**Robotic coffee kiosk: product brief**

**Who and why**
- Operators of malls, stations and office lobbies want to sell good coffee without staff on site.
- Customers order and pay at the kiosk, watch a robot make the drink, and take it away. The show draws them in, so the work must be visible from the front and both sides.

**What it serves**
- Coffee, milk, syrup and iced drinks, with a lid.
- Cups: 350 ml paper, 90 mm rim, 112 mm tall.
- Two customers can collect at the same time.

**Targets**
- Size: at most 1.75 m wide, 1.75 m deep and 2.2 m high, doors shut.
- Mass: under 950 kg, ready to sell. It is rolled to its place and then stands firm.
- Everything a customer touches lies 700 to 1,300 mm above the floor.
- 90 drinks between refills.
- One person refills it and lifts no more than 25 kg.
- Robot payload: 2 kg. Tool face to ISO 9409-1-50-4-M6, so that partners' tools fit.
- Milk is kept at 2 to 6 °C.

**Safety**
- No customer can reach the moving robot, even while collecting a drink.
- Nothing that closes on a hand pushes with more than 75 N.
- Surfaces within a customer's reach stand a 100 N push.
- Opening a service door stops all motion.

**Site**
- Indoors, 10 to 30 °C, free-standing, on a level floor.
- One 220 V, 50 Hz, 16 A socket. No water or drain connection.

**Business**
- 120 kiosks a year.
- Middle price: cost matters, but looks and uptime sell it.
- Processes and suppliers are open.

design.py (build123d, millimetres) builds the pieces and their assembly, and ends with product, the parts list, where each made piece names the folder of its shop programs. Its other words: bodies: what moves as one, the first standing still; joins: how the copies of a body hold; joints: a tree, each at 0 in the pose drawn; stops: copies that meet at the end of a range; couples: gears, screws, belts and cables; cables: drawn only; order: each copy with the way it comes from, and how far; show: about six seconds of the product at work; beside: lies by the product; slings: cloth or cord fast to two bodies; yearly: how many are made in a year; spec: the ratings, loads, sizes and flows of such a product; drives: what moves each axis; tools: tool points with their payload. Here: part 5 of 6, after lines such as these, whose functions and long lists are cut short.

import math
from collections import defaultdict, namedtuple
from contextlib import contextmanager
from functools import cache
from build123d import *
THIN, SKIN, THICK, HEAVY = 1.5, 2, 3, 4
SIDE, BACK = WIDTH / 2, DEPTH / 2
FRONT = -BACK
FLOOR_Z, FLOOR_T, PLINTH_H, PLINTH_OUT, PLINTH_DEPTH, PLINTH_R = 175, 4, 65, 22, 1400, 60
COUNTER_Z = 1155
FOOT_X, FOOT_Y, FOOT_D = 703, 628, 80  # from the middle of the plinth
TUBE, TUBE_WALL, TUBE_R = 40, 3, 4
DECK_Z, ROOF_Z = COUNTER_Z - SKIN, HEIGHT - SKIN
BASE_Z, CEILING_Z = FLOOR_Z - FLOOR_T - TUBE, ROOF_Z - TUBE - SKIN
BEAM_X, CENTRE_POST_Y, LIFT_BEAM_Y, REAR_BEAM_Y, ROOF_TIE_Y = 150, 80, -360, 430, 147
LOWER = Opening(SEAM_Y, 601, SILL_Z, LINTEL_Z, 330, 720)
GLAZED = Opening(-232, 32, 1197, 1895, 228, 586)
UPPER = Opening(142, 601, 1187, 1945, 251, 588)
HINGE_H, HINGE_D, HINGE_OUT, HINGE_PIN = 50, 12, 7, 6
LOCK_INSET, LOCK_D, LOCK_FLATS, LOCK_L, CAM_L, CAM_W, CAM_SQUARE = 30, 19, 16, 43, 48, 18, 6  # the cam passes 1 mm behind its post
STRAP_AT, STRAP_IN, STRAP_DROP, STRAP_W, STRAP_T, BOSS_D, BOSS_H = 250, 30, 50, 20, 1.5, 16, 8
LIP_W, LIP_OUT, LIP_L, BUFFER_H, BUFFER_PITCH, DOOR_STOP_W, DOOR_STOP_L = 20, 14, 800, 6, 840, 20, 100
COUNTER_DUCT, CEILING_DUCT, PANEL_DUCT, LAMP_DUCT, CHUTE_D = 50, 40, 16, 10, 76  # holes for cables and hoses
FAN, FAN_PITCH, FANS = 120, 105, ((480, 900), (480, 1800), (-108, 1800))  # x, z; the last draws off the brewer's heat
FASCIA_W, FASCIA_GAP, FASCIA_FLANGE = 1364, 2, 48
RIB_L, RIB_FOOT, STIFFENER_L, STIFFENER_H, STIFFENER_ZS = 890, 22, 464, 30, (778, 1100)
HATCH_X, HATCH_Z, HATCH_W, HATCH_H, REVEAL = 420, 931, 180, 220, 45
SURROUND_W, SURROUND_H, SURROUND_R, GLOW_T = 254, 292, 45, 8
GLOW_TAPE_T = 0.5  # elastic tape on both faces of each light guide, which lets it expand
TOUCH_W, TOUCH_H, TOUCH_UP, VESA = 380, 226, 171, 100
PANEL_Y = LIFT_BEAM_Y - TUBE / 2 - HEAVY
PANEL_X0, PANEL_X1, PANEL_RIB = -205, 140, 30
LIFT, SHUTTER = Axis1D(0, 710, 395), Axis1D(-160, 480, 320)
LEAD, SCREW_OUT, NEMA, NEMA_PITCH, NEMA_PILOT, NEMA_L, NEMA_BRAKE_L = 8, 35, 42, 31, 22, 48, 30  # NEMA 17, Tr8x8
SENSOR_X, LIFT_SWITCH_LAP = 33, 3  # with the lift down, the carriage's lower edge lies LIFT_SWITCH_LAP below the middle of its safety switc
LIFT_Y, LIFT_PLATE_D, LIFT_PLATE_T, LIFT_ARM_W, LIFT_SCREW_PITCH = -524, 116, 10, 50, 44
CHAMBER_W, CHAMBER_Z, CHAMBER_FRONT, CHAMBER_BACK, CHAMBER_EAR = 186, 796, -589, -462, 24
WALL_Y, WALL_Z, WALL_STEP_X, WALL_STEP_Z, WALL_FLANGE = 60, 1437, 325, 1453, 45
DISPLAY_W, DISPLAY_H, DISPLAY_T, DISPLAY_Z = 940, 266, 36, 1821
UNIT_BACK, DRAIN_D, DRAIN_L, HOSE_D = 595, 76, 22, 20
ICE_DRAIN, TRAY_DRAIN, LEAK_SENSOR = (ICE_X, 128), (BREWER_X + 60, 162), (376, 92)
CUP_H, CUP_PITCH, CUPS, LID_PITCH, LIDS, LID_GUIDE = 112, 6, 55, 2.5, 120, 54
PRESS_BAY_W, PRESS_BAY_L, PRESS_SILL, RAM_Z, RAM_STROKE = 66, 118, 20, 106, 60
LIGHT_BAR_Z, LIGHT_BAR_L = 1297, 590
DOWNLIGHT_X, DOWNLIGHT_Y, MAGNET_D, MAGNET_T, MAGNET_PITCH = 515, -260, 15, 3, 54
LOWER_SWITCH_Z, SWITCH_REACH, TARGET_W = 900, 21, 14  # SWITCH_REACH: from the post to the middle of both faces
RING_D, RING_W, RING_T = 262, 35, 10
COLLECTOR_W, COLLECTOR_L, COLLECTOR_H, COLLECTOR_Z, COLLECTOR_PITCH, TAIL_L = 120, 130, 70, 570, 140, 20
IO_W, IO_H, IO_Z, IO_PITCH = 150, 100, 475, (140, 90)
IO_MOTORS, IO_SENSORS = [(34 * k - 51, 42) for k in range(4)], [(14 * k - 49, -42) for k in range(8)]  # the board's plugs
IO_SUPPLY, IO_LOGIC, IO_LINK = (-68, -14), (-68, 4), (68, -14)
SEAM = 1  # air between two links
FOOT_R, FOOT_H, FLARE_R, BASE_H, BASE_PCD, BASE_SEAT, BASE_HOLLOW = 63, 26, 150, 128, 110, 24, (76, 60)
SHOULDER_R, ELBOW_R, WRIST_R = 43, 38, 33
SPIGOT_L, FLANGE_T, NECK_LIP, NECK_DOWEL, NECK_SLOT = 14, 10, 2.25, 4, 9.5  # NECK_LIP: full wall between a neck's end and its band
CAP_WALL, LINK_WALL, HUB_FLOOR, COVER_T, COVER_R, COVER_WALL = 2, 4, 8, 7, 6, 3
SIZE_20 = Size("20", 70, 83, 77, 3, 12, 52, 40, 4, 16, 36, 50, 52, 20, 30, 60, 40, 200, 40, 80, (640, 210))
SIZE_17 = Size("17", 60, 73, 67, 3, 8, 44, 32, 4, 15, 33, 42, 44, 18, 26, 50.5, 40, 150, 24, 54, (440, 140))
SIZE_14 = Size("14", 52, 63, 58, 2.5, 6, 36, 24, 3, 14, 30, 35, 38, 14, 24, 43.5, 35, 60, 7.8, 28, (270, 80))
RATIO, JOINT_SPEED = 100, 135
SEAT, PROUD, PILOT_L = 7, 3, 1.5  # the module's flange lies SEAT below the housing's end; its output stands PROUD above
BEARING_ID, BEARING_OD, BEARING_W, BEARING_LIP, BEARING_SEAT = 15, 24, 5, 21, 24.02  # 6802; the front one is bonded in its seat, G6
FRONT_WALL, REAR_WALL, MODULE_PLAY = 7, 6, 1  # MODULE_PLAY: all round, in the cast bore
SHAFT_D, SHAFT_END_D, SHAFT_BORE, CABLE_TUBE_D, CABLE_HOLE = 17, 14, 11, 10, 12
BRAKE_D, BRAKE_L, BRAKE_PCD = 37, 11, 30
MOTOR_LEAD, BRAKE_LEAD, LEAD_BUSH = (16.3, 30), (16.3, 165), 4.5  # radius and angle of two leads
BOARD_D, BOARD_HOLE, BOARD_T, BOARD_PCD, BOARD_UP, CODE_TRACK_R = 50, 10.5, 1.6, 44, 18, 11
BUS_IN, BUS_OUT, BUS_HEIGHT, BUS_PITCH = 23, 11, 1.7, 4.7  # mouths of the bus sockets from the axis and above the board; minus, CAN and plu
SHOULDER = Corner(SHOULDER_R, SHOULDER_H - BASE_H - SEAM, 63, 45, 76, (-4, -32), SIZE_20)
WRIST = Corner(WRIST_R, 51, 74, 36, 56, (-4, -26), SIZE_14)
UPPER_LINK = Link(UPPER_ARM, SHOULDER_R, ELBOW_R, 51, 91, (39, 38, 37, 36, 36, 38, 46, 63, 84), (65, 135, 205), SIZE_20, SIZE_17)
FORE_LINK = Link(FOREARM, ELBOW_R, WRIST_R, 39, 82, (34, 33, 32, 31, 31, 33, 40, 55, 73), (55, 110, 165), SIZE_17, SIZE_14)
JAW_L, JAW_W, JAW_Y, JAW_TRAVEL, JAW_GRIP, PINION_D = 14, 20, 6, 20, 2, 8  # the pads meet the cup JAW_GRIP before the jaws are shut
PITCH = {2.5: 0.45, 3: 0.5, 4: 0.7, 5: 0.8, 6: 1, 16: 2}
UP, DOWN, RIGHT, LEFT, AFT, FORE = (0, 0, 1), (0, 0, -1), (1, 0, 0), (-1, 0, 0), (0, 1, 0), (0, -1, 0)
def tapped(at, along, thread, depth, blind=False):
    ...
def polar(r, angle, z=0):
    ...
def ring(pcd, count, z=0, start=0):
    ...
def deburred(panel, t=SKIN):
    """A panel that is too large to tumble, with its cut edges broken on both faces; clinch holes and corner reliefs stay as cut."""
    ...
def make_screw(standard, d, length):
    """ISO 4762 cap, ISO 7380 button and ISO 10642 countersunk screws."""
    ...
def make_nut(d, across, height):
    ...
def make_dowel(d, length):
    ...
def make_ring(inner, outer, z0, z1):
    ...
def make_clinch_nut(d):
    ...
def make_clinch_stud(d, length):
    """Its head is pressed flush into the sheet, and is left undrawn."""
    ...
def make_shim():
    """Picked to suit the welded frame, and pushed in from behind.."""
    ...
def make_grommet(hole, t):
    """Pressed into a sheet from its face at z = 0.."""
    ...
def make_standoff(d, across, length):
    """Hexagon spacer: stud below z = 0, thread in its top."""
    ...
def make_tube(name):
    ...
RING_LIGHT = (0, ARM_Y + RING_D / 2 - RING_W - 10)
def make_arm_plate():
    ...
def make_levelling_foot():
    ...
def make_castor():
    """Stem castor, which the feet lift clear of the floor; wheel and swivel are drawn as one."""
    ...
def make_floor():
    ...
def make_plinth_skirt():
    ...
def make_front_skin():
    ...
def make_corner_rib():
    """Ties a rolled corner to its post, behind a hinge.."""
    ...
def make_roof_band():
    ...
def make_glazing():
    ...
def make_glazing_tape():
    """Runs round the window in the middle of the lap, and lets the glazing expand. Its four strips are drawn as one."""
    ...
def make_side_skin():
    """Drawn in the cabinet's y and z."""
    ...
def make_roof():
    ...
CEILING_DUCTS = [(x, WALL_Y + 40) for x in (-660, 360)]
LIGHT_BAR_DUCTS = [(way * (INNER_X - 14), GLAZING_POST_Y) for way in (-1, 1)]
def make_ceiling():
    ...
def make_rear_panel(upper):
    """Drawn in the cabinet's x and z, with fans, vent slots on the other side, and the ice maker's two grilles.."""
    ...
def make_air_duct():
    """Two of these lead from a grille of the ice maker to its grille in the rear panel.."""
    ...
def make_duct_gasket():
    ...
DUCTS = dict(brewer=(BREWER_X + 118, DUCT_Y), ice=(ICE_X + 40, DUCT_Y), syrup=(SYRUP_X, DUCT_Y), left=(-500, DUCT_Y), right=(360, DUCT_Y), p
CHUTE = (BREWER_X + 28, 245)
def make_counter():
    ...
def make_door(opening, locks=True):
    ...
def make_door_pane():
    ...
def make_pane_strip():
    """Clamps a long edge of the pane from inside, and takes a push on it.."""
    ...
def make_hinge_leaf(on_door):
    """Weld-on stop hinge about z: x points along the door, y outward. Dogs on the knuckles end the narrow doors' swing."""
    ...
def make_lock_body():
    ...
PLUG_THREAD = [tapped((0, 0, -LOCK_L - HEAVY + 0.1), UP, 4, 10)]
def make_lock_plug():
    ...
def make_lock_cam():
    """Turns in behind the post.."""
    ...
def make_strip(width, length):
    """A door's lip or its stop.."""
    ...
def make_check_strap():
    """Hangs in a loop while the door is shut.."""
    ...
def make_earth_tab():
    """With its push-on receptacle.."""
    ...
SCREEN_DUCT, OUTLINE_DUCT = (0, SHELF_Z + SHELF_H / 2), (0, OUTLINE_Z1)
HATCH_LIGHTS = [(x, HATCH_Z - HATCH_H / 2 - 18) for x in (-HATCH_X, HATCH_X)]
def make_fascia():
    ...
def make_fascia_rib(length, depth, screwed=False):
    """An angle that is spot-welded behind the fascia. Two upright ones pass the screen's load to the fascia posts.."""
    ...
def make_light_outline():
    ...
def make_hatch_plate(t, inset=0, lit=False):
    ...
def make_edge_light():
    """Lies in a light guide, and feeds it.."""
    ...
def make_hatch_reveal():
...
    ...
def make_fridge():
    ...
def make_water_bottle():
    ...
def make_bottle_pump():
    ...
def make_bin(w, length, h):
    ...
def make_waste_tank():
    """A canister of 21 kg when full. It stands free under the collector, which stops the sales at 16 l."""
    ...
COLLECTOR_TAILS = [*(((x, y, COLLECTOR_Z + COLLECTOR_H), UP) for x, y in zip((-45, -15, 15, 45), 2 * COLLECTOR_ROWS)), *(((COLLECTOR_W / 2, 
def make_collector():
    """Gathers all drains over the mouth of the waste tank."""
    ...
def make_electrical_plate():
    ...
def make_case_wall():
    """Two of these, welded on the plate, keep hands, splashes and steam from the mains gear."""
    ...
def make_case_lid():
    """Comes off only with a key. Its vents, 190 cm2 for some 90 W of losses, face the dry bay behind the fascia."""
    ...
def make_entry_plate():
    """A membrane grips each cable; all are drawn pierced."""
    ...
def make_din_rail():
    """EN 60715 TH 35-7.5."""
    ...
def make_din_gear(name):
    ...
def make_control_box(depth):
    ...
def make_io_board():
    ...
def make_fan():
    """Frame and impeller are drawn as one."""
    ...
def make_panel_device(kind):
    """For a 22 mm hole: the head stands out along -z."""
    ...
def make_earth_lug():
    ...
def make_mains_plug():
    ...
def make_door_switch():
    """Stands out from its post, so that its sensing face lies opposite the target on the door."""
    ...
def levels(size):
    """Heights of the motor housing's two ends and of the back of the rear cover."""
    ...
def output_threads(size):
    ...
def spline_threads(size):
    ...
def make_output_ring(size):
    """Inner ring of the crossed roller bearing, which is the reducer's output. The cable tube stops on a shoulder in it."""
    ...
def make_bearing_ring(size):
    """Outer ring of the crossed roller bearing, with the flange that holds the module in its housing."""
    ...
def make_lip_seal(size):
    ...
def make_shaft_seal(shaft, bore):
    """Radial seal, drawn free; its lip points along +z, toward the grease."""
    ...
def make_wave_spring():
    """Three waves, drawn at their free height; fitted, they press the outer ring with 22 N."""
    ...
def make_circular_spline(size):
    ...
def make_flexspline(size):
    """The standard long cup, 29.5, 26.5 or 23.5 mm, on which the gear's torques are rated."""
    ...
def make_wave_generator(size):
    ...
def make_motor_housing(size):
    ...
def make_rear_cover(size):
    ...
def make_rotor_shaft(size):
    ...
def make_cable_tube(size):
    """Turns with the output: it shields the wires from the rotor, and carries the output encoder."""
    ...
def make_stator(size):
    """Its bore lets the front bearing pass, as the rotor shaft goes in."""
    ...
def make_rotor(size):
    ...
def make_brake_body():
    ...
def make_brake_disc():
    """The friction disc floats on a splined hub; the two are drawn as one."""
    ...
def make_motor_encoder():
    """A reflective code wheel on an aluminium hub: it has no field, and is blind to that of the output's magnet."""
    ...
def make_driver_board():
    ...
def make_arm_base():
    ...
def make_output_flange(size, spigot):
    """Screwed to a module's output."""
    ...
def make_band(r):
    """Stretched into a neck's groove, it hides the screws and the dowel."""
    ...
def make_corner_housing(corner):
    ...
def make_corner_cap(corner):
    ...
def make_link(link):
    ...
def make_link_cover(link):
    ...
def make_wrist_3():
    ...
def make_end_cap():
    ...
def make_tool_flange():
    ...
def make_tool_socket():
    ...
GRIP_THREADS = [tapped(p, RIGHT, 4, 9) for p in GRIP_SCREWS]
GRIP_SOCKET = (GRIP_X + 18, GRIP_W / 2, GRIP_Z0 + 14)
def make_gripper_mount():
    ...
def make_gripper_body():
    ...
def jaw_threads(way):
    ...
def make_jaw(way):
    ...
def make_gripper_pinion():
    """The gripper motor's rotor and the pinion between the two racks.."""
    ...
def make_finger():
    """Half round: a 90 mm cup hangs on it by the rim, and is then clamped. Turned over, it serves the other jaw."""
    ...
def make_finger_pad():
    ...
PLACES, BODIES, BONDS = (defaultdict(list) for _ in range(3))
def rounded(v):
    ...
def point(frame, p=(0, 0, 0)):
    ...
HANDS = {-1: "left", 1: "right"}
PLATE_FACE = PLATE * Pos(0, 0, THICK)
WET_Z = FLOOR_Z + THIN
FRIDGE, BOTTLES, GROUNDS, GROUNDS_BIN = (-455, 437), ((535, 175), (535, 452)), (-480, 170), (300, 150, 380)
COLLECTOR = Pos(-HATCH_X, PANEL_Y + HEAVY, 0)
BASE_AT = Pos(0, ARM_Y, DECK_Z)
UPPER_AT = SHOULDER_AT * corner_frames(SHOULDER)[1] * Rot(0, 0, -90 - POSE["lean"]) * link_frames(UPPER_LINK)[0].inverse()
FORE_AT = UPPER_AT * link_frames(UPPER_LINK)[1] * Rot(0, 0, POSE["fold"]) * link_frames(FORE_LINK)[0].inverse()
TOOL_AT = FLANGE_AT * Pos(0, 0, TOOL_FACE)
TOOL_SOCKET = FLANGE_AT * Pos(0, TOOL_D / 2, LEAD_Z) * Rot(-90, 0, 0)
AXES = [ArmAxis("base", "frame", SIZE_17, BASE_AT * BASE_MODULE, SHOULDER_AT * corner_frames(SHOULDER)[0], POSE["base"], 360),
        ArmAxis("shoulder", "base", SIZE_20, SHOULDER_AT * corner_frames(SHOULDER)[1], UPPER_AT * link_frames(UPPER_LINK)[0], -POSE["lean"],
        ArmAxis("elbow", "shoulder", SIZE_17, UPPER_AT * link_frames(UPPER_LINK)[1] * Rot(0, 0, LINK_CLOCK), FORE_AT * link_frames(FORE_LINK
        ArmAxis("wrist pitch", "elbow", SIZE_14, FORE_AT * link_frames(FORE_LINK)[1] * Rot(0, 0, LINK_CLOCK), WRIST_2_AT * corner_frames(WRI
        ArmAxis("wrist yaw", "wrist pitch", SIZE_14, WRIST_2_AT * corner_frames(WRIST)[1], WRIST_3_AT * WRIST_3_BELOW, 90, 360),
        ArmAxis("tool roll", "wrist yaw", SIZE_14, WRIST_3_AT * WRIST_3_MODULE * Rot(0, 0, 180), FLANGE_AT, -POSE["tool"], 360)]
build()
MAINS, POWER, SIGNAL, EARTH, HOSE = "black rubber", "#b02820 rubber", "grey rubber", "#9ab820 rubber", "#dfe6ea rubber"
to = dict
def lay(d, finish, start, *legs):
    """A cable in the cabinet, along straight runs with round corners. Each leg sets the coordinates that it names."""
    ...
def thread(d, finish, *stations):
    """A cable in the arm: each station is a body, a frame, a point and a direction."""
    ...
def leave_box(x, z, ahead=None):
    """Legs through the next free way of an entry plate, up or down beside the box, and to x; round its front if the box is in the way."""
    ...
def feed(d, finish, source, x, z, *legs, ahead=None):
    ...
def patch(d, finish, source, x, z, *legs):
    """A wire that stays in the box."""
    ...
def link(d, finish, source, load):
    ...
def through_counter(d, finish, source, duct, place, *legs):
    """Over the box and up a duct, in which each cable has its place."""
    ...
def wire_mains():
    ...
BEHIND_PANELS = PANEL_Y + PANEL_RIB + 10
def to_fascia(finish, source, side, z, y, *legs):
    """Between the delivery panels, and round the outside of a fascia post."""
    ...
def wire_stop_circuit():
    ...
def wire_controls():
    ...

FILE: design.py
def wire_delivery():
    plug_at = lambda place: point(PLATE_FACE, (place[0], IO_Z + place[1], 10 + BOARD_T + 7))
    for finish, source, place in ((POWER, ("Hatch relay", -1), IO_SUPPLY), (POWER, ("Fuse terminals", -1), IO_LOGIC), (SIGNAL, ("Computer", 1), IO_LINK)):
        x, y, z = plug_at(place)
        patch(5, finish, source, x, z, to(y=y))
    for k, (side, axis) in enumerate((side, axis) for side in HANDS for axis in (SHUTTER, LIFT)):
        x, (socket_z, *sensor_zs) = side * HATCH_X + axis.x, lead_heights(axis)
        to_motor = to(y=PANEL_Y - SCREW_OUT), to(x=x + NEMA / 2 + 7)
        lay(4, SIGNAL, plug_at(IO_MOTORS[k]), *leave_box(x + DUCT_X, socket_z + 2.5, BEHIND_PANELS), *to_motor)
        feed(4, POWER, ("Logic controller", 1), x + DUCT_X, socket_z - 2.5, *to_motor, ahead=BEHIND_PANELS)  # the brake
        for n, z in enumerate(sensor_zs):
            lay(4, SIGNAL, plug_at(IO_SENSORS[2 * k + n]), *leave_box(x + DUCT_X, z, BEHIND_PANELS), to(y=PANEL_Y - 13), to(x=x + SENSOR_X + 9))


def wire_lights():
    supply, data = ("Fuse terminals", 1), ("Computer", 1)
    link(6, POWER, ("Supply 12 V", 1), ("Fuse terminals", -1))
    link(4, POWER, supply, data)
    for k, (finish, source) in enumerate(((POWER, supply), (SIGNAL, data))):
        x, y, z = point(SCREEN_FRAME.location, (10 * k - 5, TOUCH_UP - 60, -39))
        feed(5, finish, source, x, SCREEN_DUCT[1], to(y=FRONT - 145), to(y=y, z=z))
        through_counter(5, finish, source, "right", 3 + k, to(z=DISPLAY_Z + 10 * k - 5), to(y=WALL_Y + 50), to(x=0), to(y=WALL_Y))
    feed(4, POWER, supply, 40, OUTLINE_DUCT[1], to(y=FRONT + 80), to(x=OUTLINE_DUCT[0]), to(y=FRONT))
    feed(4, POWER, supply, RING_LIGHT[0], 1070, to(y=RING_LIGHT[1]), to(z=COUNTER_Z))
    for (side, duct), (x, z), (hole_x, hole_y) in zip(HANDS.items(), HATCH_LIGHTS, CEILING_DUCTS):
        to_fascia(POWER, supply, side, z, FRONT + 36, to(x=x), to(y=FRONT))
        for k, (lamp_x, lamp_z) in enumerate(((DOWNLIGHT_X, CEILING_Z), (LIGHT_BAR_DUCTS[1][0], LIGHT_BAR_Z + LIGHT_BAR_L - 20))):
            through_counter(4, POWER, supply, duct, 1 + k, to(z=ROOF_Z - 20 + 6 * k), to(x=hole_x + 8 * k - 4), to(y=ROOF_TIE_Y + TUBE), to(z=CEILING_Z - 25), to(y=hole_y),
                            to(z=CEILING_Z + 16 + 6 * k), to(y=DOWNLIGHT_Y), to(x=side * lamp_x), to(z=lamp_z))
    (x, low), (_, high), (last_x, _) = FANS
    behind = to(y=BACK - 14)
    feed(4, POWER, supply, x - FAN, low, behind, to(x=x - FAN / 2))
    through_counter(4, POWER, supply, "right", 5, to(z=high), behind, to(x=x - FAN / 2))
    lay(4, POWER, (x, BACK - 14, high + FAN / 2), to(z=high + FAN), to(x=last_x), to(z=high + FAN / 2))


def run_hoses():
    """Water and milk rise to the units, behind the box. Six drains fall all the way to the collector: brewer, melt water, counter, drip tray and both chambers."""
    brewer, ice, syrup, pump_z = DUCTS["brewer"], DUCTS["ice"], DUCTS["syrup"], WET_Z + 584
    for k, (bottle, (x, y)) in enumerate(zip(BOTTLES, (brewer, ice))):
        lay(6.35, HOSE, (*bottle, pump_z), to(z=930 + 30 * k), to(y=bottle[1] + 60 * (-1) ** k), to(x=x - 4), to(y=y - 16), to(z=COUNTER_Z))
    lay(6.35, HOSE, (*BOTTLES[1], pump_z), to(x=syrup[0] - 4, y=syrup[1] - 16, z=930), to(z=COUNTER_Z))  # from a push-fit Y on the ice maker's pump; the Y is left undrawn
    lay(6, HOSE, (FRIDGE[0] + 60, brewer[1] - 8, WET_Z + 520), to(z=900), to(x=brewer[0] - 14), to(z=COUNTER_Z))
    tails = [point(COLLECTOR, Vector(p) + Vector(way) * TAIL_L) for p, way in COLLECTOR_TAILS]
    falls = [(16, (*brewer, COUNTER_Z), 1010), (16, (*ice, COUNTER_Z), 990), (HOSE_D, (*TRAY_DRAIN, COUNTER_Z - DRAIN_L), 1030), (HOSE_D, (*ICE_DRAIN, COUNTER_Z - DRAIN_L), 990)]
    for (d, start, high), (x, y, z) in zip(falls, tails):
        lay(d, HOSE, start, to(z=high), to(x=x, z=high - 45), to(y=y, z=820), to(z=z))
    for side, (x, y, z) in zip(HANDS, tails[len(falls):]):
        lay(HOSE_D, HOSE, (side * HATCH_X, LIFT_Y, CHAMBER_Z + THIN - DRAIN_L), to(z=700), to(x=side * HATCH_X + PANEL_X1 + 35, z=685), to(y=y, z=z + 25 + 20 * side), to(x=x, z=z))
    mouth = to(x=GROUNDS[0] + GROUNDS_BIN[0] / 3, y=GROUNDS[1], z=WET_Z + GROUNDS_BIN[2] + 65)
    lay(CHUTE_D - 2, HOSE, (*CHUTE, COUNTER_Z), to(z=1070), mouth)  # the grounds' chute, at 55 degrees


def wire_bus(core, d, finish):
    """One of the three loose cores, which wind round each other in a joint's cable tube as it turns. Each is plugged in again at every board."""
    bus_z = lambda axis: levels(axis.size)[2] - BOARD_UP - BOARD_T - BUS_HEIGHT
    wide, close = core * BUS_PITCH, core * 2.2
    socket = lambda axis: (axis.on, axis.fixed, (wide, BUS_IN, bus_z(axis)), FORE)
    base, shoulder, elbow, _, yaw, roll = AXES
    coil = [("frame", BASE_AT, polar(26 + close, 90 * k, 13 + 1.2 * k), polar(1, 90 * k + 90, 0.03)) for k in range(9)]  # the service loop
    thread(d, finish, ("frame", BASE_AT, (-close, -9, 13), FORE), *coil, ("frame", BASE_AT, (wide + 6, 32, 28), (-1, 0, 1)), socket(base))
    for axis, following in zip(AXES, AXES[1:] + [None]):
        z, body = bus_z(axis), axis.name
        way = [(axis.on, axis.fixed, (wide, -BUS_OUT, z), AFT)]
        if axis in (yaw, roll):  # a slack loop lengthens the shortest leads
            way += [(axis.on, axis.fixed, p, along) for p, along in (((wide + 2, 6, z), AFT), ((wide, 15, z - 9), DOWN), ((close, 7.5, z - 18), FORE), ((close, 0, z - 10), UP))]
        else:
            way.append((axis.on, axis.fixed, (1.2 * close, -2.5, z + 0.8), (-0.15 * core, 1, 0.7)))
        way += [(axis.on, axis.fixed, (close, 0, z + 7), UP), (body, axis.out, (close, 0, 0), UP)]
        if axis in (shoulder, elbow):
            flat, at = (UPPER_LINK, UPPER_AT) if axis is shoulder else (FORE_LINK, FORE_AT)
            way += [(body, at, (close, 0, HUB_FLOOR - flat.hub), UP), (body, at, (18, 4, -13 - close), (1, 0.3, 0)), *((body, at, (x, 10, -12 - close), RIGHT) for x in flat.screws)]
        elif following:
            way.append((body, axis.out, (close, 0, SEAM + FLANGE_T), UP))
        thread(d if following else 1.2, finish, *way, socket(following) if following else (body, TOOL_SOCKET, (1.3 * core, 0, -10), UP))


def wire_arm():
    for core, d, finish in ((-1, 2.1, MAINS), (0, 1.8, SIGNAL), (1, 2.1, POWER)):
        wire_bus(core, d, finish)
    roll = AXES[-1]
    for axis in AXES:
        top, _, back = levels(axis.size)
        for d, cores, place, start in ((1.3, 3, MOTOR_LEAD, top - FRONT_WALL - axis.size.stack), (1, 2, BRAKE_LEAD, back - BRAKE_L)):
            for core in ring(1.2 * d, cores):
                thread(d, POWER, *((axis.on, axis.fixed, Vector(polar(*place, level)) + core, DOWN) for level in (start, back - BOARD_UP)))
    x, y, z = GRIP_SOCKET
    thread(5, "white rubber", (roll.name, TOOL_SOCKET, (0, 0, 10), UP), (roll.name, TOOL_AT, (x / 3, y + 12, 0), (0.6, 1, 0)), (roll.name, TOOL_AT, (x - 10, y + 32, z / 2), (0.6, 0, -1)), (roll.name, TOOL_AT, (x, y + 4, z), FORE))


wire_mains()
wire_stop_circuit()
wire_controls()
wire_delivery()
wire_lights()
run_hoses()
wire_arm()


# ================================================================ serving a drink
def taught(place, seconds, tilt=0, **more):
    """Goes to a taught point, while the wrist keeps the cup upright."""
    base, shoulder, elbow, roll = POINTS[place]
    joints = {"base": base, "shoulder": shoulder, "elbow": elbow, "wrist pitch": round(elbow - shoulder, 1), "wrist yaw": tilt, "tool roll": roll}
    return {"move": {**joints, **{name.replace("_", " "): value for name, value in more.items()}}, "seconds": seconds}


RAM_SEATED = PRESS_SILL + CUP_H + 5 - RAM_Z  # rim and lid are 5 high
# base, shoulder, elbow and tool roll
POINTS = {"before cups": (-10.8, -4.5, -5.5, 203.2), "under cups": (-29.4, -15.7, -28.6, 184.6), "cups": (-29.4, -11.1, -31, 184.6),
          "before brewer": (-33.1, 39.7, 25.5, 180.9), "brewer": (-50.7, 16.2, 6.4, 163.3), "swirl": (-11.1, 26.9, 17.2, 192.9), "swirl back": (-10.3, 1.2, -10.4, 185.7),
          "before lids": (-13.3, -23.7, -50.9, 178.7), "under lids": (-22.7, -45.9, -97.5, 169.3), "lids": (-22.7, -45.3, -100.9, 169.3),
          "beside press": (9.4, 10, 11.5, 163.4), "before press": (24.4, -9.4, 13.1, 148.4), "over sill": (17.8, -18.6, -16.2, 141.8), "press": (17.8, -20.5, -16.1, 141.8),
          "before lift": (32.6, -14.3, 27.5, 131.6), "over lift": (42.3, -14.9, 18.4, 136.3), "lift": (42.3, -20.1, 18.2, 136.3), "clear of lift": (25, -22.6, 26.1, 97)}
SHOW = [
    taught("before cups", 1.5, left_finger=JAW_GRIP + 1, right_shutter=-travel(SHUTTER)),  # the last drink is offered, under its lift's lid
    taught("under cups", 0.3),
    taught("cups", 0.2),  # a cup drops into the fingers, and hangs by its rim
    taught("under cups", 0.2, left_finger=JAW_GRIP),
    taught("before cups", 0.3),
    taught("before brewer", 0.3),
    taught("brewer", 0.3),
    {"light": True, "seconds": 0.3},
    taught("before brewer", 0.3),
    taught("swirl", 0.2, tilt=8),
    taught("swirl back", 0.3, tilt=-8),
    taught("before lids", 0.3, right_shutter=-travel(SHUTTER) / 2),
    taught("under lids", 0.4, right_shutter=0, lid_ram=RAM_STROKE),
    taught("lids", 0.15),
    taught("under lids", 0.15),
    taught("before lids", 0.4, left_lift=travel(LIFT) / 2),
    taught("beside press", 0.5, left_lift=travel(LIFT)),
    taught("before press", 0.2),
    taught("over sill", 0.3),
    taught("press", 0.1, left_finger=JAW_GRIP + 3),
    taught("press", 0.2, lid_ram=RAM_SEATED),  # seats the lid, with the cup on the sill
    taught("press", 0.2, lid_ram=RAM_STROKE, left_finger=JAW_GRIP),
    taught("over sill", 0.1),
    taught("before press", 0.3),
    taught("before lift", 0.3),
    taught("over lift", 0.2),
    taught("lift", 0.1),
    taught("lift", 0.2, left_finger=JAW_TRAVEL),
    taught("clear of lift", 0.2),  # the fingers back off level, under the rim
    taught("clear of lift", 0.8, left_lift=0, right_lift=travel(LIFT)),
    taught("clear of lift", 0.6, left_shutter=-travel(SHUTTER), lid_ram=0),
]


def copies(piece, shape):
    return [at * shape for at in PLACES[piece]]


if __name__ == "__main__":
    assembly = Compound(children=[
        *copies("Base rail", make_tube("Base rail")),  # Base rail
        *copies("Base cross rail", make_tube("Base cross rail")),  # Base cross rail
        *copies("Castor rail", make_tube("Castor rail")),  # Castor rail
        *copies("Front post", make_tube("Front post")),  # Front post
        *copies("Fascia post", make_tube("Fascia post")),  # Fascia post
        *copies("Rear post", make_tube("Rear post")),  # Rear post
        *copies("Centre post", make_tube("Centre post")),  # Centre post
        *copies("Mullion", make_tube("Mullion")),  # Mullion
        *copies("Side rail", make_tube("Side rail")),  # Side rail
        *copies("Front rail", make_tube("Front rail")),  # Front rail
        *copies("Cross rail", make_tube("Cross rail")),  # Cross rail
        *copies("Long beam", make_tube("Long beam")),  # Long beam
        *copies("Short beam", make_tube("Short beam")),  # Short beam
        *copies("Glazing post", make_tube("Glazing post")),  # Glazing post
        *copies("Mid post", make_tube("Mid post")),  # Mid post
        *copies("Roof rail", make_tube("Roof rail")),  # Roof rail
        *copies("Arm plate", make_arm_plate()),  # Arm plate
        *copies("Corner rib", make_corner_rib()),  # Corner rib
        *copies("Floor", deburred(make_floor(), FLOOR_T)),  # Floor
        *copies("Plinth skirt", deburred(make_plinth_skirt())),  # Plinth skirt
        *copies("Front skin", deburred(make_front_skin())),  # Front skin
        *copies("Side skin", deburred(make_side_skin())),  # Side skin
        *copies("Roof band", deburred(make_roof_band())),  # Roof band
        *copies("Roof", make_roof()),  # Roof
        *copies("Ceiling", make_ceiling()),  # Ceiling
        *copies("Fascia", deburred(make_fascia())),  # Fascia
        *copies("Fascia rib", make_fascia_rib(RIB_L, FASCIA_FLANGE, screwed=True)),  # Fascia rib
        *copies("Fascia stiffener", make_fascia_rib(STIFFENER_L, STIFFENER_H)),  # Fascia stiffener
        *copies("Screen shelf", make_screen_shelf()),  # Screen shelf
        *copies("Shelf floor", deburred(make_shelf_floor())),  # Shelf floor
        *copies("Screen hood", make_screen_hood()),  # Screen hood
        *copies("Screen back", make_screen_back()),  # Screen back
        *copies("Screen bezel", deburred(make_screen_bezel())),  # Screen bezel
        *copies("Lower front door", make_door(LOWER, locks=False)),  # Lower front door
        *copies("Lower rear door", make_door(LOWER)),  # Lower rear door
        *copies("Glazed door", deburred(make_door(GLAZED))),  # Glazed door
        *copies("Upper door", make_door(UPPER)),  # Upper door
        *copies("Hatch reveal", deburred(make_hatch_reveal(), THIN)),  # Hatch reveal
        *copies("Lower rear panel", deburred(make_rear_panel(False))),  # Lower rear panel
        *copies("Upper rear panel", deburred(make_rear_panel(True))),  # Upper rear panel
        *copies("Air duct", make_air_duct()),  # Air duct
        *copies("Hatch surround", deburred(make_hatch_plate(SKIN))),  # Hatch surround
        *copies("Ring cover", make_ring(2 * FOOT_R + 2, RING_D, 0, SKIN)),  # Ring cover
        *copies("Counter", make_counter()),  # Counter
        *copies("Glazing", make_glazing()),  # Glazing
        *copies("Door pane", make_door_pane()),  # Door pane
        *copies("Pane strip", make_pane_strip()),  # Pane strip
        *copies("Hatch light guide", make_hatch_plate(GLOW_T, 1, lit=True)),  # Hatch light guide
        *copies("Light ring", make_ring(RING_D - 2 * RING_W, RING_D, 0, RING_T)),  # Light ring
        *copies("Lock cam", make_lock_cam()),  # Lock cam
        *copies("Door lip", make_strip(LIP_W, LIP_L)),  # Door lip
        *copies("Door stop", make_strip(DOOR_STOP_W, DOOR_STOP_L)),  # Door stop
        *copies("Delivery panel", make_delivery_panel()),  # Delivery panel
        *copies("Motor bracket", make_motor_bracket()),  # Motor bracket
        *copies("Carriage", make_carriage()),  # Carriage
        *copies("Lift arm", make_lift_arm()),  # Lift arm
        *copies("Lift plate", make_lift_plate()),  # Lift plate
        *copies("Lift post", make_lift_post()),  # Lift post
        *copies("Lift lid", make_ring(0, LIFT_PLATE_D, 0, THICK)),  # Lift lid
        *copies("Shutter arm", make_shutter_arm()),  # Shutter arm
        *copies("Shutter", make_shutter()),  # Shutter
        *copies("Chamber side", make_chamber_side()),  # Chamber side
        *copies("Chamber back", make_chamber_back()),  # Chamber back
        *copies("Green wall", make_green_wall()),  # Green wall
        *copies("Cup bay", make_cup_bay()),  # Cup bay
        *copies("Brewer cover", make_brewer_cover()),  # Brewer cover
        *copies("Ice maker cover", make_ice_cover()),  # Ice maker cover
        *copies("Ice head cover", make_ice_head_cover()),  # Ice head cover
        *copies("Lower press cover", make_press_cover(False)),  # Lower press cover
        *copies("Upper press cover", make_press_cover(True)),  # Upper press cover
        *copies("Cup nest", make_cup_nest()),  # Cup nest
        *copies("Wet tray", make_wet_tray()),  # Wet tray
        *copies("Electrical plate", make_electrical_plate()),  # Electrical plate
        *copies("Electrical box wall", make_case_wall()),  # Electrical box wall
        *copies("Electrical box lid", make_case_lid()),  # Electrical box lid
        *copies("Delivery board", make_io_board()),  # Delivery board
        *copies("Arm base", make_arm_base()),  # Arm base
        *copies("Shoulder housing", make_corner_housing(SHOULDER)),  # Shoulder housing
        *copies("Wrist housing", make_corner_housing(WRIST)),  # Wrist housing
        *copies("Tool housing", make_wrist_3()),  # Tool housing
        *copies("Upper arm", make_link(UPPER_LINK)),  # Upper arm
        *copies("Forearm", make_link(FORE_LINK)),  # Forearm
        *copies("Upper arm cover", make_link_cover(UPPER_LINK)),  # Upper arm cover
        *copies("Forearm cover", make_link_cover(FORE_LINK)),  # Forearm cover
        *copies("Shoulder cap", make_corner_cap(SHOULDER)),  # Shoulder cap
        *copies("Wrist cap", make_corner_cap(WRIST)),  # Wrist cap
        *copies("End cap", make_end_cap()),  # End cap
        *copies("Output flange 17", make_output_flange(SIZE_17, SHOULDER.spigot)),  # Output flange 17
        *copies("Output flange 14", make_output_flange(SIZE_14, WRIST.spigot)),  # Output flange 14
        *copies("Tool flange", make_tool_flange()),  # Tool flange
        *copies("Gripper mount", make_gripper_mount()),  # Gripper mount
        *copies("Finger", make_finger()),  # Finger
        *copies("Joint driver board", make_driver_board()),  # Joint driver board
        *copies("Motor housing 20", make_motor_housing(SIZE_20)),  # Motor housing 20
        *copies("Rear cover 20", make_rear_cover(SIZE_20)),  # Rear cover 20
        *copies("Rotor shaft 20", make_rotor_shaft(SIZE_20)),  # Rotor shaft 20
        *copies("Cable tube 20", make_cable_tube(SIZE_20)),  # Cable tube 20
        *copies("Bearing ring 20", make_bearing_ring(SIZE_20)),  # Bearing ring 20
        *copies("Lip seal 20", make_lip_seal(SIZE_20)),  # Lip seal 20
        *copies("Circular spline 20", make_circular_spline(SIZE_20)),  # Circular spline 20
        *copies("Output ring 20", make_output_ring(SIZE_20)),  # Output ring 20
        *copies("Flexspline 20", make_flexspline(SIZE_20)),  # Flexspline 20
        *copies("Wave generator 20", make_wave_generator(SIZE_20)),  # Wave generator 20
        *copies("Stator 20", make_stator(SIZE_20)),  # Stator 20
        *copies("Rotor 20", make_rotor(SIZE_20)),  # Rotor 20
        *copies("Motor housing 17", make_motor_housing(SIZE_17)),  # Motor housing 17
        *copies("Rear cover 17", make_rear_cover(SIZE_17)),  # Rear cover 17
        *copies("Rotor shaft 17", make_rotor_shaft(SIZE_17)),  # Rotor shaft 17
        *copies("Cable tube 17", make_cable_tube(SIZE_17)),  # Cable tube 17
        *copies("Bearing ring 17", make_bearing_ring(SIZE_17)),  # Bearing ring 17
        *copies("Lip seal 17", make_lip_seal(SIZE_17)),  # Lip seal 17
        *copies("Circular spline 17", make_circular_spline(SIZE_17)),  # Circular spline 17
        *copies("Output ring 17", make_output_ring(SIZE_17)),  # Output ring 17
        *copies("Flexspline 17", make_flexspline(SIZE_17)),  # Flexspline 17
        *copies("Wave generator 17", make_wave_generator(SIZE_17)),  # Wave generator 17
        *copies("Stator 17", make_stator(SIZE_17)),  # Stator 17
        *copies("Rotor 17", make_rotor(SIZE_17)),  # Rotor 17
        *copies("Motor housing 14", make_motor_housing(SIZE_14)),  # Motor housing 14
        *copies("Rear cover 14", make_rear_cover(SIZE_14)),  # Rear cover 14
        *copies("Rotor shaft 14", make_rotor_shaft(SIZE_14)),  # Rotor shaft 14
        *copies("Cable tube 14", make_cable_tube(SIZE_14)),  # Cable tube 14
        *copies("Bearing ring 14", make_bearing_ring(SIZE_14)),  # Bearing ring 14
        *copies("Lip seal 14", make_lip_seal(SIZE_14)),  # Lip seal 14
        *copies("Circular spline 14", make_circular_spline(SIZE_14)),  # Circular spline 14
        *copies("Output ring 14", make_output_ring(SIZE_14)),  # Output ring 14
        *copies("Flexspline 14", make_flexspline(SIZE_14)),  # Flexspline 14
        *copies("Wave generator 14", make_wave_generator(SIZE_14)),  # Wave generator 14
        *copies("Stator 14", make_stator(SIZE_14)),  # Stator 14
        *copies("Rotor 14", make_rotor(SIZE_14)),  # Rotor 14
        *copies("Bearing inner ring", make_ring(BEARING_ID, 17.9, 0, BEARING_W)),  # Bearing inner ring
        *copies("Bearing outer ring", make_ring(18.4, BEARING_OD, 0, BEARING_W)),  # Bearing outer ring
        *copies("Wave spring", make_wave_spring()),  # Wave spring
        *copies("Shaft seal", make_shaft_seal(BEARING_ID, BEARING_LIP)),  # Shaft seal
        *copies("Tube seal", make_shaft_seal(CABLE_TUBE_D, SHAFT_END_D)),  # Tube seal
        *copies("Brake", make_brake_body()),  # Brake
        *copies("Brake disc", make_brake_disc()),  # Brake disc
        *copies("Motor encoder ring", make_motor_encoder()),  # Motor encoder ring
        *copies("Output encoder ring", make_ring(CABLE_TUBE_D + 0.04, 18, 2 - BOARD_UP, 4 - BOARD_UP)),  # Output encoder ring
        *copies("Spacer M2.5", make_standoff(2.5, 4.5, BOARD_UP)),  # Spacer M2.5
        *copies("Spacer M3", make_standoff(3, 5.5, 10)),  # Spacer M3
        *copies("Shoulder band", make_band(SHOULDER_R)),  # Shoulder band
        *copies("Wrist band", make_band(WRIST_R)),  # Wrist band
        *copies("Gripper", make_gripper_body()),  # Gripper
        *copies("Left jaw", make_jaw(1)),  # Left jaw
        *copies("Right jaw", make_jaw(-1)),  # Right jaw
        *copies("Gripper pinion", make_gripper_pinion()),  # Gripper pinion
        *copies("Tool socket", make_tool_socket()),  # Tool socket
        *copies("Finger pad", make_finger_pad()),  # Finger pad
        *copies("Dowel 3x8", make_dowel(3, 8)),  # Dowel 3x8
        *copies("Dowel 4x8", make_dowel(NECK_DOWEL, 8)),  # Dowel 4x8
        *copies("Dowel 6x14", make_dowel(6, 14)),  # Dowel 6x14

        *copies("Hinge pin", make_dowel(HINGE_PIN, HINGE_H)),  # Hinge pin
        *copies("Weld nut", make_nut(16, 24, 13)),  # Weld nut
        *copies("Lock nut M16", make_nut(16, 24, 8)),  # Lock nut M16
        *copies("Lock nut M19", make_nut(LOCK_D, 24, 4)),  # Lock nut M19
        *copies("Lock nut M22", make_nut(22, 27, 5)),  # Lock nut M22
        *copies("Clinch nut M5", make_clinch_nut(5)),  # Clinch nut M5
        *copies("Clinch nut M4", make_clinch_nut(4)),  # Clinch nut M4
        *copies("Pane stud", make_clinch_stud(3, 12)),  # Pane stud
        *copies("Nut M3", make_nut(3, 5.5, 2.4)),  # Nut M3
        *copies("Shim", make_shim()),  # Shim
        *copies("Levelling foot", make_levelling_foot()),  # Levelling foot
        *copies("Foot pad", make_ring(0, FOOT_D - 2, 0, 5)),  # Foot pad
        *copies("Castor", make_castor()),  # Castor
        *copies("Frame leaf", make_hinge_leaf(False)),  # Frame leaf
        *copies("Door leaf", make_hinge_leaf(True)),  # Door leaf
        *copies("Lock barrel", make_lock_body()),  # Lock barrel
        *copies("Lock plug", make_lock_plug()),  # Lock plug
        *copies("Door buffer", make_ring(0, 10, -BUFFER_H, 0)),  # Door buffer
        *copies("Glazing tape", make_glazing_tape()),  # Glazing tape
        *copies("Weld boss", make_ring(5, BOSS_D, -BOSS_H, 0)),  # Weld boss
        *copies("Check strap", make_check_strap()),  # Check strap
        *copies("Earth tab", make_earth_tab()),  # Earth tab
        *copies("Switch target", make_tape_sensor(TARGET_W, 36, 14)),  # Switch target
        *copies("Chamber sensor", make_tape_sensor(20, 30, 10)),  # Chamber sensor
        *copies("Light grid sender", make_light_grid()),  # Light grid sender
        *copies("Light grid receiver", make_light_grid()),  # Light grid receiver
        *copies("Lead bush", make_ring(3.2, LEAD_BUSH - 0.06, 0, REAR_WALL + PILOT_L)),  # Lead bush
        *copies("Door switch", make_door_switch()),  # Door switch
        *copies("Light outline", make_light_outline()),  # Light outline
        *copies("Touchscreen", make_touchscreen()),  # Touchscreen
        *copies("Touchscreen face", make_screen_face(344, 194)),  # Touchscreen face
        *copies("Display", make_display()),  # Display
        *copies("Display face", make_screen_face(DISPLAY_W - 24, DISPLAY_H - 28)),  # Display face
        *copies("Edge light", make_edge_light()),  # Edge light
        *copies("Hatch tape", make_hatch_plate(GLOW_TAPE_T, 1, lit=True)),  # Hatch tape
        *copies("Ring tape", make_ring(RING_D - 2 * RING_W, RING_D, 0, GLOW_TAPE_T)),  # Ring tape
        *copies("Light bar", make_light_bar()),  # Light bar
        *copies("Downlight", make_downlight()),  # Downlight
        *copies("Lamp magnet", make_ring(0, MAGNET_D, 0, MAGNET_T)),  # Lamp magnet
        *copies("Lift rail", make_guide_rail(LIFT)),  # Lift rail
        *copies("Lift block", make_rail_block()),  # Lift block
        *copies("Lift motor", make_stepper()),  # Lift motor
        *copies("Lift screw", make_lead_screw(LIFT)),  # Lift screw
        *copies("Lift nut", make_lead_nut()),  # Lift nut
        *copies("Shutter rail", make_guide_rail(SHUTTER)),  # Shutter rail
        *copies("Shutter block", make_rail_block()),  # Shutter block
        *copies("Shutter motor", make_stepper()),  # Shutter motor
        *copies("Shutter screw", make_lead_screw(SHUTTER)),  # Shutter screw
        *copies("Shutter nut", make_lead_nut()),  # Shutter nut
        *copies("Shutter edge", make_shutter_edge()),  # Shutter edge
        *copies("End sensor", make_end_sensor()),  # End sensor
        *copies("Lift switch", make_end_sensor()),  # Lift switch
        *copies("Brewer", make_brewer()),  # Brewer
        *copies("Bean hoppers", make_hoppers()),  # Bean hoppers
        *copies("Brewer spout", make_nozzle(50, 32, 2)),  # Brewer spout
        *copies("Drip tray", make_drip_tray()),  # Drip tray
        *copies("Ice maker", make_ice_maker()),  # Ice maker
        *copies("Ice chute", make_nozzle(80, 30, 0)),  # Ice chute
        *copies("Duct gasket", make_duct_gasket()),  # Duct gasket
        *copies("Drain", make_drain()),  # Drain
        *copies("Leak sensor", make_tape_sensor(40, 16, 15)),  # Leak sensor
        *copies("Syrup unit", make_syrup_unit()),  # Syrup unit
        *copies("Syrup pump base", make_syrup_base()),  # Syrup pump base
        *copies("Syrup nozzles", make_nozzle(76, 18, 4)),  # Syrup nozzles
        *copies("Cup dispenser", make_dispenser(lids=False)),  # Cup dispenser
        *copies("Cup magazine", make_magazine()),  # Cup magazine
        *copies("Lid dispenser", make_dispenser(lids=True)),  # Lid dispenser
        *copies("Lid magazine", make_magazine()),  # Lid magazine
        *copies("Cup stack", make_cup_stack()),  # Cup stack
        *copies("Lid stack", make_lid_stack()),  # Lid stack
        *copies("Lid press", make_lid_press()),  # Lid press
        *copies("Lid press ram", make_press_ram()),  # Lid press ram
        *copies("Cup sensor", make_cup_sensor()),  # Cup sensor
        *copies("Milk fridge", make_fridge()),  # Milk fridge
        *copies("Water bottle", make_water_bottle()),  # Water bottle
        *copies("Water pump", make_bottle_pump()),  # Water pump
        *copies("Waste tank", make_waste_tank()),  # Waste tank
        *copies("Drain collector", make_collector()),  # Drain collector
        *copies("Grounds bin", make_bin(*GROUNDS_BIN)),  # Grounds bin
        *copies("Mounting rail", make_din_rail()),  # Mounting rail
        *copies("End clamp", make_din_gear("End clamp")),  # End clamp
        *copies("Fuse terminals", make_din_gear("Fuse terminals")),  # Fuse terminals
        *copies("Earth terminals", make_din_gear("Earth terminals")),  # Earth terminals
        *copies("Residual-current breaker", make_din_gear("Residual-current breaker")),  # Residual-current breaker
        *copies("Branch breakers", make_din_gear("Branch breakers")),  # Branch breakers
        *copies("Contactor", make_din_gear("Contactor")),  # Contactor
        *copies("Safety relay", make_din_gear("Safety relay")),  # Safety relay
        *copies("Hatch relay", make_din_gear("Hatch relay")),  # Hatch relay
        *copies("Logic controller", make_din_gear("Logic controller")),  # Logic controller
        *copies("Supply 48 V", make_din_gear("Supply 48 V")),  # Supply 48 V
        *copies("Supply 24 V", make_din_gear("Supply 24 V")),  # Supply 24 V
        *copies("Supply 12 V", make_din_gear("Supply 12 V")),  # Supply 12 V
        *copies("Arm controller", make_control_box(55)),  # Arm controller
        *copies("Computer", make_control_box(48)),  # Computer
        *copies("Fan", make_fan()),  # Fan
        *copies("Mains gland", make_panel_device("gland")),  # Mains gland
        *copies("Cable entry", make_entry_plate()),  # Cable entry
        *copies("Arm socket", make_panel_device("socket")),  # Arm socket
        *copies("Mains plug", make_mains_plug()),  # Mains plug
        *copies("Grommet 50", make_grommet(COUNTER_DUCT, SKIN)),  # Grommet 50
        *copies("Grommet 40", make_grommet(CEILING_DUCT, SKIN)),  # Grommet 40
        *copies("Grommet 16", make_grommet(PANEL_DUCT, HEAVY)),  # Grommet 16
        *copies("Grommet 12", make_grommet(CABLE_HOLE, THICK)),  # Grommet 12
        *copies("Grommet 10", make_grommet(LAMP_DUCT, SKIN)),  # Grommet 10
        *copies("Toothed washer", make_ring(5.3, 10, 0, 0.6)),  # Toothed washer
        *copies("Earth lug", make_earth_lug()),  # Earth lug
        *copies("Isolator", make_panel_device("isolator")),  # Isolator
        *copies("Stop button", make_panel_device("stop")),  # Stop button
        *copies("Reset switch", make_panel_device("reset")),  # Reset switch
        *copies("Button screw M3x8", make_screw("ISO7380", 3, 8)),  # Button screw M3x8
        *copies("Button screw M4x10", make_screw("ISO7380", 4, 10)),  # Button screw M4x10
        *copies("Button screw M4x16", make_screw("ISO7380", 4, 16)),  # Button screw M4x16
        *copies("Button screw M4x6", make_screw("ISO7380", 4, 6)),  # Button screw M4x6
        *copies("Button screw M4x8", make_screw("ISO7380", 4, 8)),  # Button screw M4x8
        *copies("Button screw M5x10", make_screw("ISO7380", 5, 10)),  # Button screw M5x10
        *copies("Button screw M5x8", make_screw("ISO7380", 5, 8)),  # Button screw M5x8
        *copies("Countersunk screw M3x12", make_screw("ISO10642", 3, 12)),  # Countersunk screw M3x12
        *copies("Countersunk screw M3x8", make_screw("ISO10642", 3, 8)),  # Countersunk screw M3x8
        *copies("Countersunk screw M4x12", make_screw("ISO10642", 4, 12)),  # Countersunk screw M4x12
        *copies("Screw M2.5x16", make_screw("ISO4762", 2.5, 16)),  # Screw M2.5x16
        *copies("Screw M2.5x35", make_screw("ISO4762", 2.5, 35)),  # Screw M2.5x35
        *copies("Screw M2.5x6", make_screw("ISO4762", 2.5, 6)),  # Screw M2.5x6
        *copies("Screw M2.5x8", make_screw("ISO4762", 2.5, 8)),  # Screw M2.5x8
        *copies("Screw M3x10", make_screw("ISO4762", 3, 10)),  # Screw M3x10
        *copies("Screw M3x12", make_screw("ISO4762", 3, 12)),  # Screw M3x12
        *copies("Screw M3x14", make_screw("ISO4762", 3, 14)),  # Screw M3x14
        *copies("Screw M3x40", make_screw("ISO4762", 3, 40)),  # Screw M3x40
        *copies("Screw M3x6", make_screw("ISO4762", 3, 6)),  # Screw M3x6
        *copies("Screw M3x8", make_screw("ISO4762", 3, 8)),  # Screw M3x8
        *copies("Screw M4x10", make_screw("ISO4762", 4, 10)),  # Screw M4x10
        *copies("Screw M4x14", make_screw("ISO4762", 4, 14)),  # Screw M4x14
        *copies("Screw M4x16", make_screw("ISO4762", 4, 16)),  # Screw M4x16
        *copies("Screw M4x30", make_screw("ISO4762", 4, 30)),  # Screw M4x30
        *copies("Screw M4x8", make_screw("ISO4762", 4, 8)),  # Screw M4x8
        *copies("Screw M5x12", make_screw("ISO4762", 5, 12)),  # Screw M5x12
        *copies("Screw M6x16", make_screw("ISO4762", 6, 16)),  # Screw M6x16
        *copies("Screw M6x35", make_screw("ISO4762", 6, 35)),  # Screw M6x35
    ])

TUBE_STEEL, SHEET_STEEL, STAINLESS = "mild steel S235", "steel DC01", "stainless steel 304"
ALUMINIUM, CASTING = "aluminium 6061-T6", "aluminium A356"
BLACK, GREY, GREEN, WHITE, SLATE, BLUE_LIGHT = "#1f2229 paint", "#c5c7c4 paint", "#7cc24a paint", "#e8e8e4 paint", "#8496b8 plastic", "#19d8ff plastic"


def made(name, material, finish):
    return {"folder": name.lower().replace(" ", "_"), "material": material, "finish": finish}


def bought(what, finish, grams, holes=(), studs=(), **more):
    """A bought piece, with its tapped holes and its outside threads (d, pitch, from z, to z)."""
    threads = [{"male": False, "d": h.d, "pitch": PITCH.get(h.d, 1), "from": rounded(h.at), "to": rounded(Vector(h.at) + Vector(h.along) * h.depth)} for h in holes]
    threads += [{"male": True, "d": d, "pitch": pitch, "from": [0, 0, z0], "to": [0, 0, z1]} for d, pitch, z0, z1 in studs]
    return {"bought": what, "finish": finish, "grams": grams, **({"threads": threads} if threads else {}), **more}


def reducer(size):
    return f"strain wave reducer unit, size {size.name}, {RATIO}:1, long cup, with crossed roller output bearing and lip seal"


def motor(size):
    return f"frameless servo motor {size.stator} x {size.stack}, 48 V {size.watts} W"


def stepper(axis):
    return f"NEMA 17 stepper 24 V 1.5 A 0.5 N m with spring-applied brake 24 V 4 W, Tr8x8 lead screw {axis.length} long and nut"


product = {
    "name": "Robot coffee kiosk",
    "yearly": 120,
    "pieces": {
        "Base rail": made("Base rail", TUBE_STEEL, BLACK),
        "Base cross rail": made("Base cross rail", TUBE_STEEL, BLACK),
        "Castor rail": made("Castor rail", TUBE_STEEL, BLACK),
        "Front post": made("Front post", TUBE_STEEL, BLACK),
        "Fascia post": made("Fascia post", TUBE_STEEL, BLACK),
        "Rear post": made("Rear post", TUBE_STEEL, BLACK),
        "Centre post": made("Centre post", TUBE_STEEL, BLACK),
        "Mullion": made("Mullion", TUBE_STEEL, BLACK),
        "Side rail": made("Side rail", TUBE_STEEL, BLACK),
        "Front rail": made("Front rail", TUBE_STEEL, BLACK),
        "Cross rail": made("Cross rail", TUBE_STEEL, BLACK),
        "Long beam": made("Long beam", TUBE_STEEL, BLACK),
        "Short beam": made("Short beam", TUBE_STEEL, BLACK),
        "Glazing post": made("Glazing post", TUBE_STEEL, BLACK),
        "Mid post": made("Mid post", TUBE_STEEL, BLACK),
        "Roof rail": made("Roof rail", TUBE_STEEL, BLACK),
        "Arm plate": made("Arm plate", TUBE_STEEL, BLACK),
        "Corner rib": made("Corner rib", TUBE_STEEL, BLACK),
        "Floor": made("Floor", TUBE_STEEL, BLACK),
        "Plinth skirt": made("Plinth skirt", SHEET_STEEL, BLACK),
        "Front skin": made("Front skin", SHEET_STEEL, BLACK),
        "Side skin": made("Side skin", SHEET_STEEL, BLACK),
        "Roof band": made("Roof band", SHEET_STEEL, BLACK),
        "Roof": made("Roof", SHEET_STEEL, BLACK),
        "Ceiling": made("Ceiling", SHEET_STEEL, BLACK),
        "Fascia": made("Fascia", SHEET_STEEL, BLACK),
        "Fascia rib": made("Fascia rib", SHEET_STEEL, BLACK),
        "Fascia stiffener": made("Fascia stiffener", SHEET_STEEL, BLACK),
        "Screen shelf": made("Screen shelf", SHEET_STEEL, BLACK),
        "Shelf floor": made("Shelf floor", SHEET_STEEL, BLACK),
        "Screen hood": made("Screen hood", SHEET_STEEL, BLACK),
        "Screen back": made("Screen back", SHEET_STEEL, BLACK),
        "Screen bezel": made("Screen bezel", SHEET_STEEL, BLACK),
        "Lower front door": made("Lower front door", SHEET_STEEL, BLACK),
        "Lower rear door": made("Lower rear door", SHEET_STEEL, BLACK),
        "Glazed door": made("Glazed door", SHEET_STEEL, BLACK),
        "Upper door": made("Upper door", SHEET_STEEL, BLACK),
        "Hatch reveal": made("Hatch reveal", SHEET_STEEL, BLACK),
        "Lower rear panel": made("Lower rear panel", SHEET_STEEL, BLACK),
        "Upper rear panel": made("Upper rear panel", SHEET_STEEL, BLACK),
        "Air duct": made("Air duct", SHEET_STEEL, BLACK),
        "Hatch surround": made("Hatch surround", SHEET_STEEL, BLACK),
        "Ring cover": made("Ring cover", SHEET_STEEL, BLACK),
        "Counter": made("Counter", STAINLESS, "stainless steel"),
        "Glazing": made("Glazing", "acrylic", "clear"),
        "Door pane": made("Door pane", "acrylic", "clear"),
        "Pane strip": made("Pane strip", TUBE_STEEL, BLACK),
        "Hatch light guide": made("Hatch light guide", "acrylic", BLUE_LIGHT),
        "Light ring": made("Light ring", "acrylic", BLUE_LIGHT),
        "Lock cam": made("Lock cam", TUBE_STEEL, "zinc steel"),
        "Door lip": made("Door lip", TUBE_STEEL, BLACK),
        "Door stop": made("Door stop", TUBE_STEEL, BLACK),
        "Delivery panel": made("Delivery panel", TUBE_STEEL, BLACK),
        "Motor bracket": made("Motor bracket", SHEET_STEEL, "zinc steel"),
        "Carriage": made("Carriage", ALUMINIUM, "aluminium"),
        "Lift arm": made("Lift arm", STAINLESS, "stainless steel"),
        "Lift plate": made("Lift plate", STAINLESS, "stainless steel"),
        "Lift post": made("Lift post", STAINLESS, "stainless steel"),
        "Lift lid": made("Lift lid", STAINLESS, "stainless steel"),
        "Shutter arm": made("Shutter arm", TUBE_STEEL, "zinc steel"),
        "Shutter": made("Shutter", "acrylic", "#2a2c36 plastic"),
        "Chamber side": made("Chamber side", STAINLESS, "stainless steel"),
        "Chamber back": made("Chamber back", STAINLESS, "stainless steel"),
        "Green wall": made("Green wall", SHEET_STEEL, GREEN),
        "Cup bay": made("Cup bay", SHEET_STEEL, GREEN),
        "Brewer cover": made("Brewer cover", SHEET_STEEL, GREEN),
        "Ice maker cover": made("Ice maker cover", SHEET_STEEL, GREEN),
        "Ice head cover": made("Ice head cover", SHEET_STEEL, GREEN),
        "Lower press cover": made("Lower press cover", SHEET_STEEL, GREEN),
        "Upper press cover": made("Upper press cover", SHEET_STEEL, GREEN),
        "Cup nest": made("Cup nest", ALUMINIUM, "aluminium"),
        "Wet tray": made("Wet tray", STAINLESS, "stainless steel"),
        "Electrical plate": made("Electrical plate", SHEET_STEEL, GREY),
        "Electrical box wall": made("Electrical box wall", SHEET_STEEL, GREY),
        "Electrical box lid": made("Electrical box lid", SHEET_STEEL, GREY),
        "Delivery board": made("Delivery board", "FR4", "green plastic"),
        "Arm base": made("Arm base", ALUMINIUM, WHITE),
        "Shoulder housing": made("Shoulder housing", CASTING, WHITE),
        "Wrist housing": made("Wrist housing", CASTING, WHITE),
        "Tool housing": made("Tool housing", CASTING, WHITE),
        "Upper arm": made("Upper arm", CASTING, WHITE),
        "Forearm": made("Forearm", CASTING, WHITE),
        "Upper arm cover": made("Upper arm cover", "ABS", SLATE),
        "Forearm cover": made("Forearm cover", "ABS", SLATE),
        "Shoulder cap": made("Shoulder cap", "PA12", SLATE),
        "Wrist cap": made("Wrist cap", "PA12", SLATE),
        "End cap": made("End cap", "PA12", SLATE),
        "Output flange 17": made("Output flange 17", ALUMINIUM, "aluminium"),
        "Output flange 14": made("Output flange 14", ALUMINIUM, "aluminium"),
        "Tool flange": made("Tool flange", ALUMINIUM, "aluminium"),
        "Gripper mount": made("Gripper mount", ALUMINIUM, "#26282e aluminium"),
        "Finger": made("Finger", ALUMINIUM, "#3a3d46 aluminium"),
        "Joint driver board": made("Joint driver board", "FR4", "green plastic"),
        "Motor housing 20": made("Motor housing 20", ALUMINIUM, "aluminium"),
        "Rear cover 20": made("Rear cover 20", ALUMINIUM, "aluminium"),
        "Rotor shaft 20": made("Rotor shaft 20", "steel C45", "steel"),
        "Cable tube 20": made("Cable tube 20", STAINLESS, "stainless steel"),
        "Bearing ring 20": bought(reducer(SIZE_20), "steel", 230),
        "Lip seal 20": bought(reducer(SIZE_20), "black rubber", 5),
        "Circular spline 20": bought(reducer(SIZE_20), "blackened steel", 170, spline_threads(SIZE_20)),
        "Output ring 20": bought(reducer(SIZE_20), "steel", 190, output_threads(SIZE_20)),
        "Flexspline 20": bought(reducer(SIZE_20), "steel", 25),
        "Wave generator 20": bought(reducer(SIZE_20), "steel", 70),
        "Stator 20": bought(motor(SIZE_20), "copper", 165),
        "Rotor 20": bought(motor(SIZE_20), "blackened steel", 45),
        "Motor housing 17": made("Motor housing 17", ALUMINIUM, "aluminium"),
        "Rear cover 17": made("Rear cover 17", ALUMINIUM, "aluminium"),
        "Rotor shaft 17": made("Rotor shaft 17", "steel C45", "steel"),
        "Cable tube 17": made("Cable tube 17", STAINLESS, "stainless steel"),
        "Bearing ring 17": bought(reducer(SIZE_17), "steel", 160),
        "Lip seal 17": bought(reducer(SIZE_17), "black rubber", 4),
        "Circular spline 17": bought(reducer(SIZE_17), "blackened steel", 110, spline_threads(SIZE_17)),
        "Output ring 17": bought(reducer(SIZE_17), "steel", 120, output_threads(SIZE_17)),
        "Flexspline 17": bought(reducer(SIZE_17), "steel", 16),
        "Wave generator 17": bought(reducer(SIZE_17), "steel", 45),
        "Stator 17": bought(motor(SIZE_17), "copper", 110),
        "Rotor 17": bought(motor(SIZE_17), "blackened steel", 30),
        "Motor housing 14": made("Motor housing 14", ALUMINIUM, "aluminium"),
        "Rear cover 14": made("Rear cover 14", ALUMINIUM, "aluminium"),
        "Rotor shaft 14": made("Rotor shaft 14", "steel C45", "steel"),
        "Cable tube 14": made("Cable tube 14", STAINLESS, "stainless steel"),
        "Bearing ring 14": bought(reducer(SIZE_14), "steel", 100),
        "Lip seal 14": bought(reducer(SIZE_14), "black rubber", 3),
        "Circular spline 14": bought(reducer(SIZE_14), "blackened steel", 65, spline_threads(SIZE_14)),
        "Output ring 14": bought(reducer(SIZE_14), "steel", 70, output_threads(SIZE_14)),
        "Flexspline 14": bought(reducer(SIZE_14), "steel", 10),
        "Wave generator 14": bought(reducer(SIZE_14), "steel", 28),
        "Stator 14": bought(motor(SIZE_14), "copper", 62),
        "Rotor 14": bought(motor(SIZE_14), "blackened steel", 16),
        "Bearing inner ring": {"bought": "BEARING 6802"},
        "Bearing outer ring": {"bought": "BEARING 6802"},
        "Wave spring": bought("bearing preload wave spring 19.6 x 23.6 x 0.3, three waves, 1.5 high, 22 N at 1 mm", "blackened steel", 0.3, material="spring steel", flexible=True),
        "Shaft seal": bought("radial shaft seal 15 x 21 x 3, NBR", "black rubber", 1, material="rubber NBR"),
        "Tube seal": bought("radial shaft seal 10 x 14 x 3, NBR", "black rubber", 0.5, material="rubber NBR"),
        "Brake": bought("spring-applied hollow-shaft brake 37 x 11, 48 V 4 W, 0.5 N m", "blackened steel", 55),
        "Brake disc": bought("spring-applied hollow-shaft brake 37 x 11, 48 V 4 W, 0.5 N m", "steel", 10),
        "Motor encoder ring": bought("reflective optical encoder ring with index, track radius 11, on its 14 mm hub", "aluminium", 5),
        "Output encoder ring": bought("two-pole magnetic encoder ring 10 x 18, absolute", "dark grey plastic", 2),
        "Spacer M2.5": bought("hexagon spacer M2.5 x 18, male-female", "brass", 2, [tapped((0, 0, BOARD_UP), DOWN, 2.5, 6)], [(2.5, 0.45, 0, -4)]),
        "Spacer M3": bought("hexagon spacer M3 x 10, male-female", "brass", 2, [tapped((0, 0, 10), DOWN, 3, 6)], [(3, 0.5, 0, -4)]),
        "Shoulder band": bought("flat sealing band 83 x 1 x 9.5, NBR", "#55638a rubber", 4, material="rubber NBR"),
        "Wrist band": bought("flat sealing band 63.5 x 1 x 9.5, NBR", "#d5d8de rubber", 3, material="rubber NBR"),
        "Gripper": bought("servo gripper with brushless motor, rack and pinion, 48 V 20 W, 40 mm stroke, 50 N, CAN", "#24262d paint", 520, GRIP_THREADS),
        "Left jaw": bought("servo gripper with brushless motor, rack and pinion, 48 V 20 W, 40 mm stroke, 50 N, CAN", "blackened steel", 35, jaw_threads(1)),
        "Right jaw": bought("servo gripper with brushless motor, rack and pinion, 48 V 20 W, 40 mm stroke, 50 N, CAN", "blackened steel", 35, jaw_threads(-1)),
        "Gripper pinion": bought("servo gripper with brushless motor, rack and pinion, 48 V 20 W, 40 mm stroke, 50 N, CAN", "steel", 20),
        "Tool socket": bought("keyed four-pin socket 5 mm with its plug, 60 V 3 A, and a lead with a 2 A fuse", "chrome", 3),
        "Finger pad": bought("self-adhesive grip tape 25 x 1.5, food-grade EPDM", "black rubber", 3, material="rubber EPDM"),
        "Dowel 3x8": {"bought": "ISO2338 3x8"},
        "Dowel 4x8": {"bought": "ISO2338 4x8"},
        "Dowel 6x14": {"bought": "ISO2338 6x14"},
        "Hinge pin": {"bought": "ISO2338 6x50"},
        "Weld nut": bought("weld nut DIN 929 M16", BLACK, 29, [tapped((0, 0, 0), UP, 16, 13)], material=TUBE_STEEL),
        "Lock nut M16": {"bought": "ISO4035 M16"},
        "Lock nut M19": bought("cam lock nut M19 x 1", "zinc steel", 7, [tapped((0, 0, 0), UP, LOCK_D, 4)]),
        "Lock nut M22": bought("panel nut M22 x 1", "black plastic", 3, [tapped((0, 0, 0), UP, 22, 5)]),
        "Clinch nut M5": {"bought": "CLINCH M5"},
        "Clinch nut M4": {"bought": "CLINCH M4"},
        "Pane stud": {"bought": "STUD M3x12", "finish": BLACK},
        "Nut M3": {"bought": "ISO4032 M3"},
        "Shim": bought("slotted shim 24 x 24 x 2, from a set of 0.5 to 4", "stainless steel", 8),
        "Levelling foot": bought("levelling foot 80, M16, 1000 kg, with pad", "chrome", 620, studs=[(16, 2, 56, 146)]),
        "Foot pad": bought("levelling foot 80, M16, 1000 kg, with pad", "#c98a4e rubber", 30),
        "Castor": bought("stem castor 80, M16, 300 kg", "zinc steel", 1100, studs=[(16, 2, 0, 25)]),
        "Frame leaf": bought("weld-on stop hinge 50 x 12, two-knuckle leaf", BLACK, 30, material=TUBE_STEEL),
        "Door leaf": bought("weld-on stop hinge 50 x 12, one-knuckle leaf", BLACK, 28, material=TUBE_STEEL),
        "Lock barrel": bought("keyed quarter-turn cam lock 19 x 43, with detents", "chrome", 55, studs=[(LOCK_D, 1, 0, -LOCK_L)]),
        "Lock plug": bought("keyed quarter-turn cam lock 19 x 43, with detents", "chrome", 30, PLUG_THREAD),
        "Door buffer": {"bought": "FOOT 10x6"},
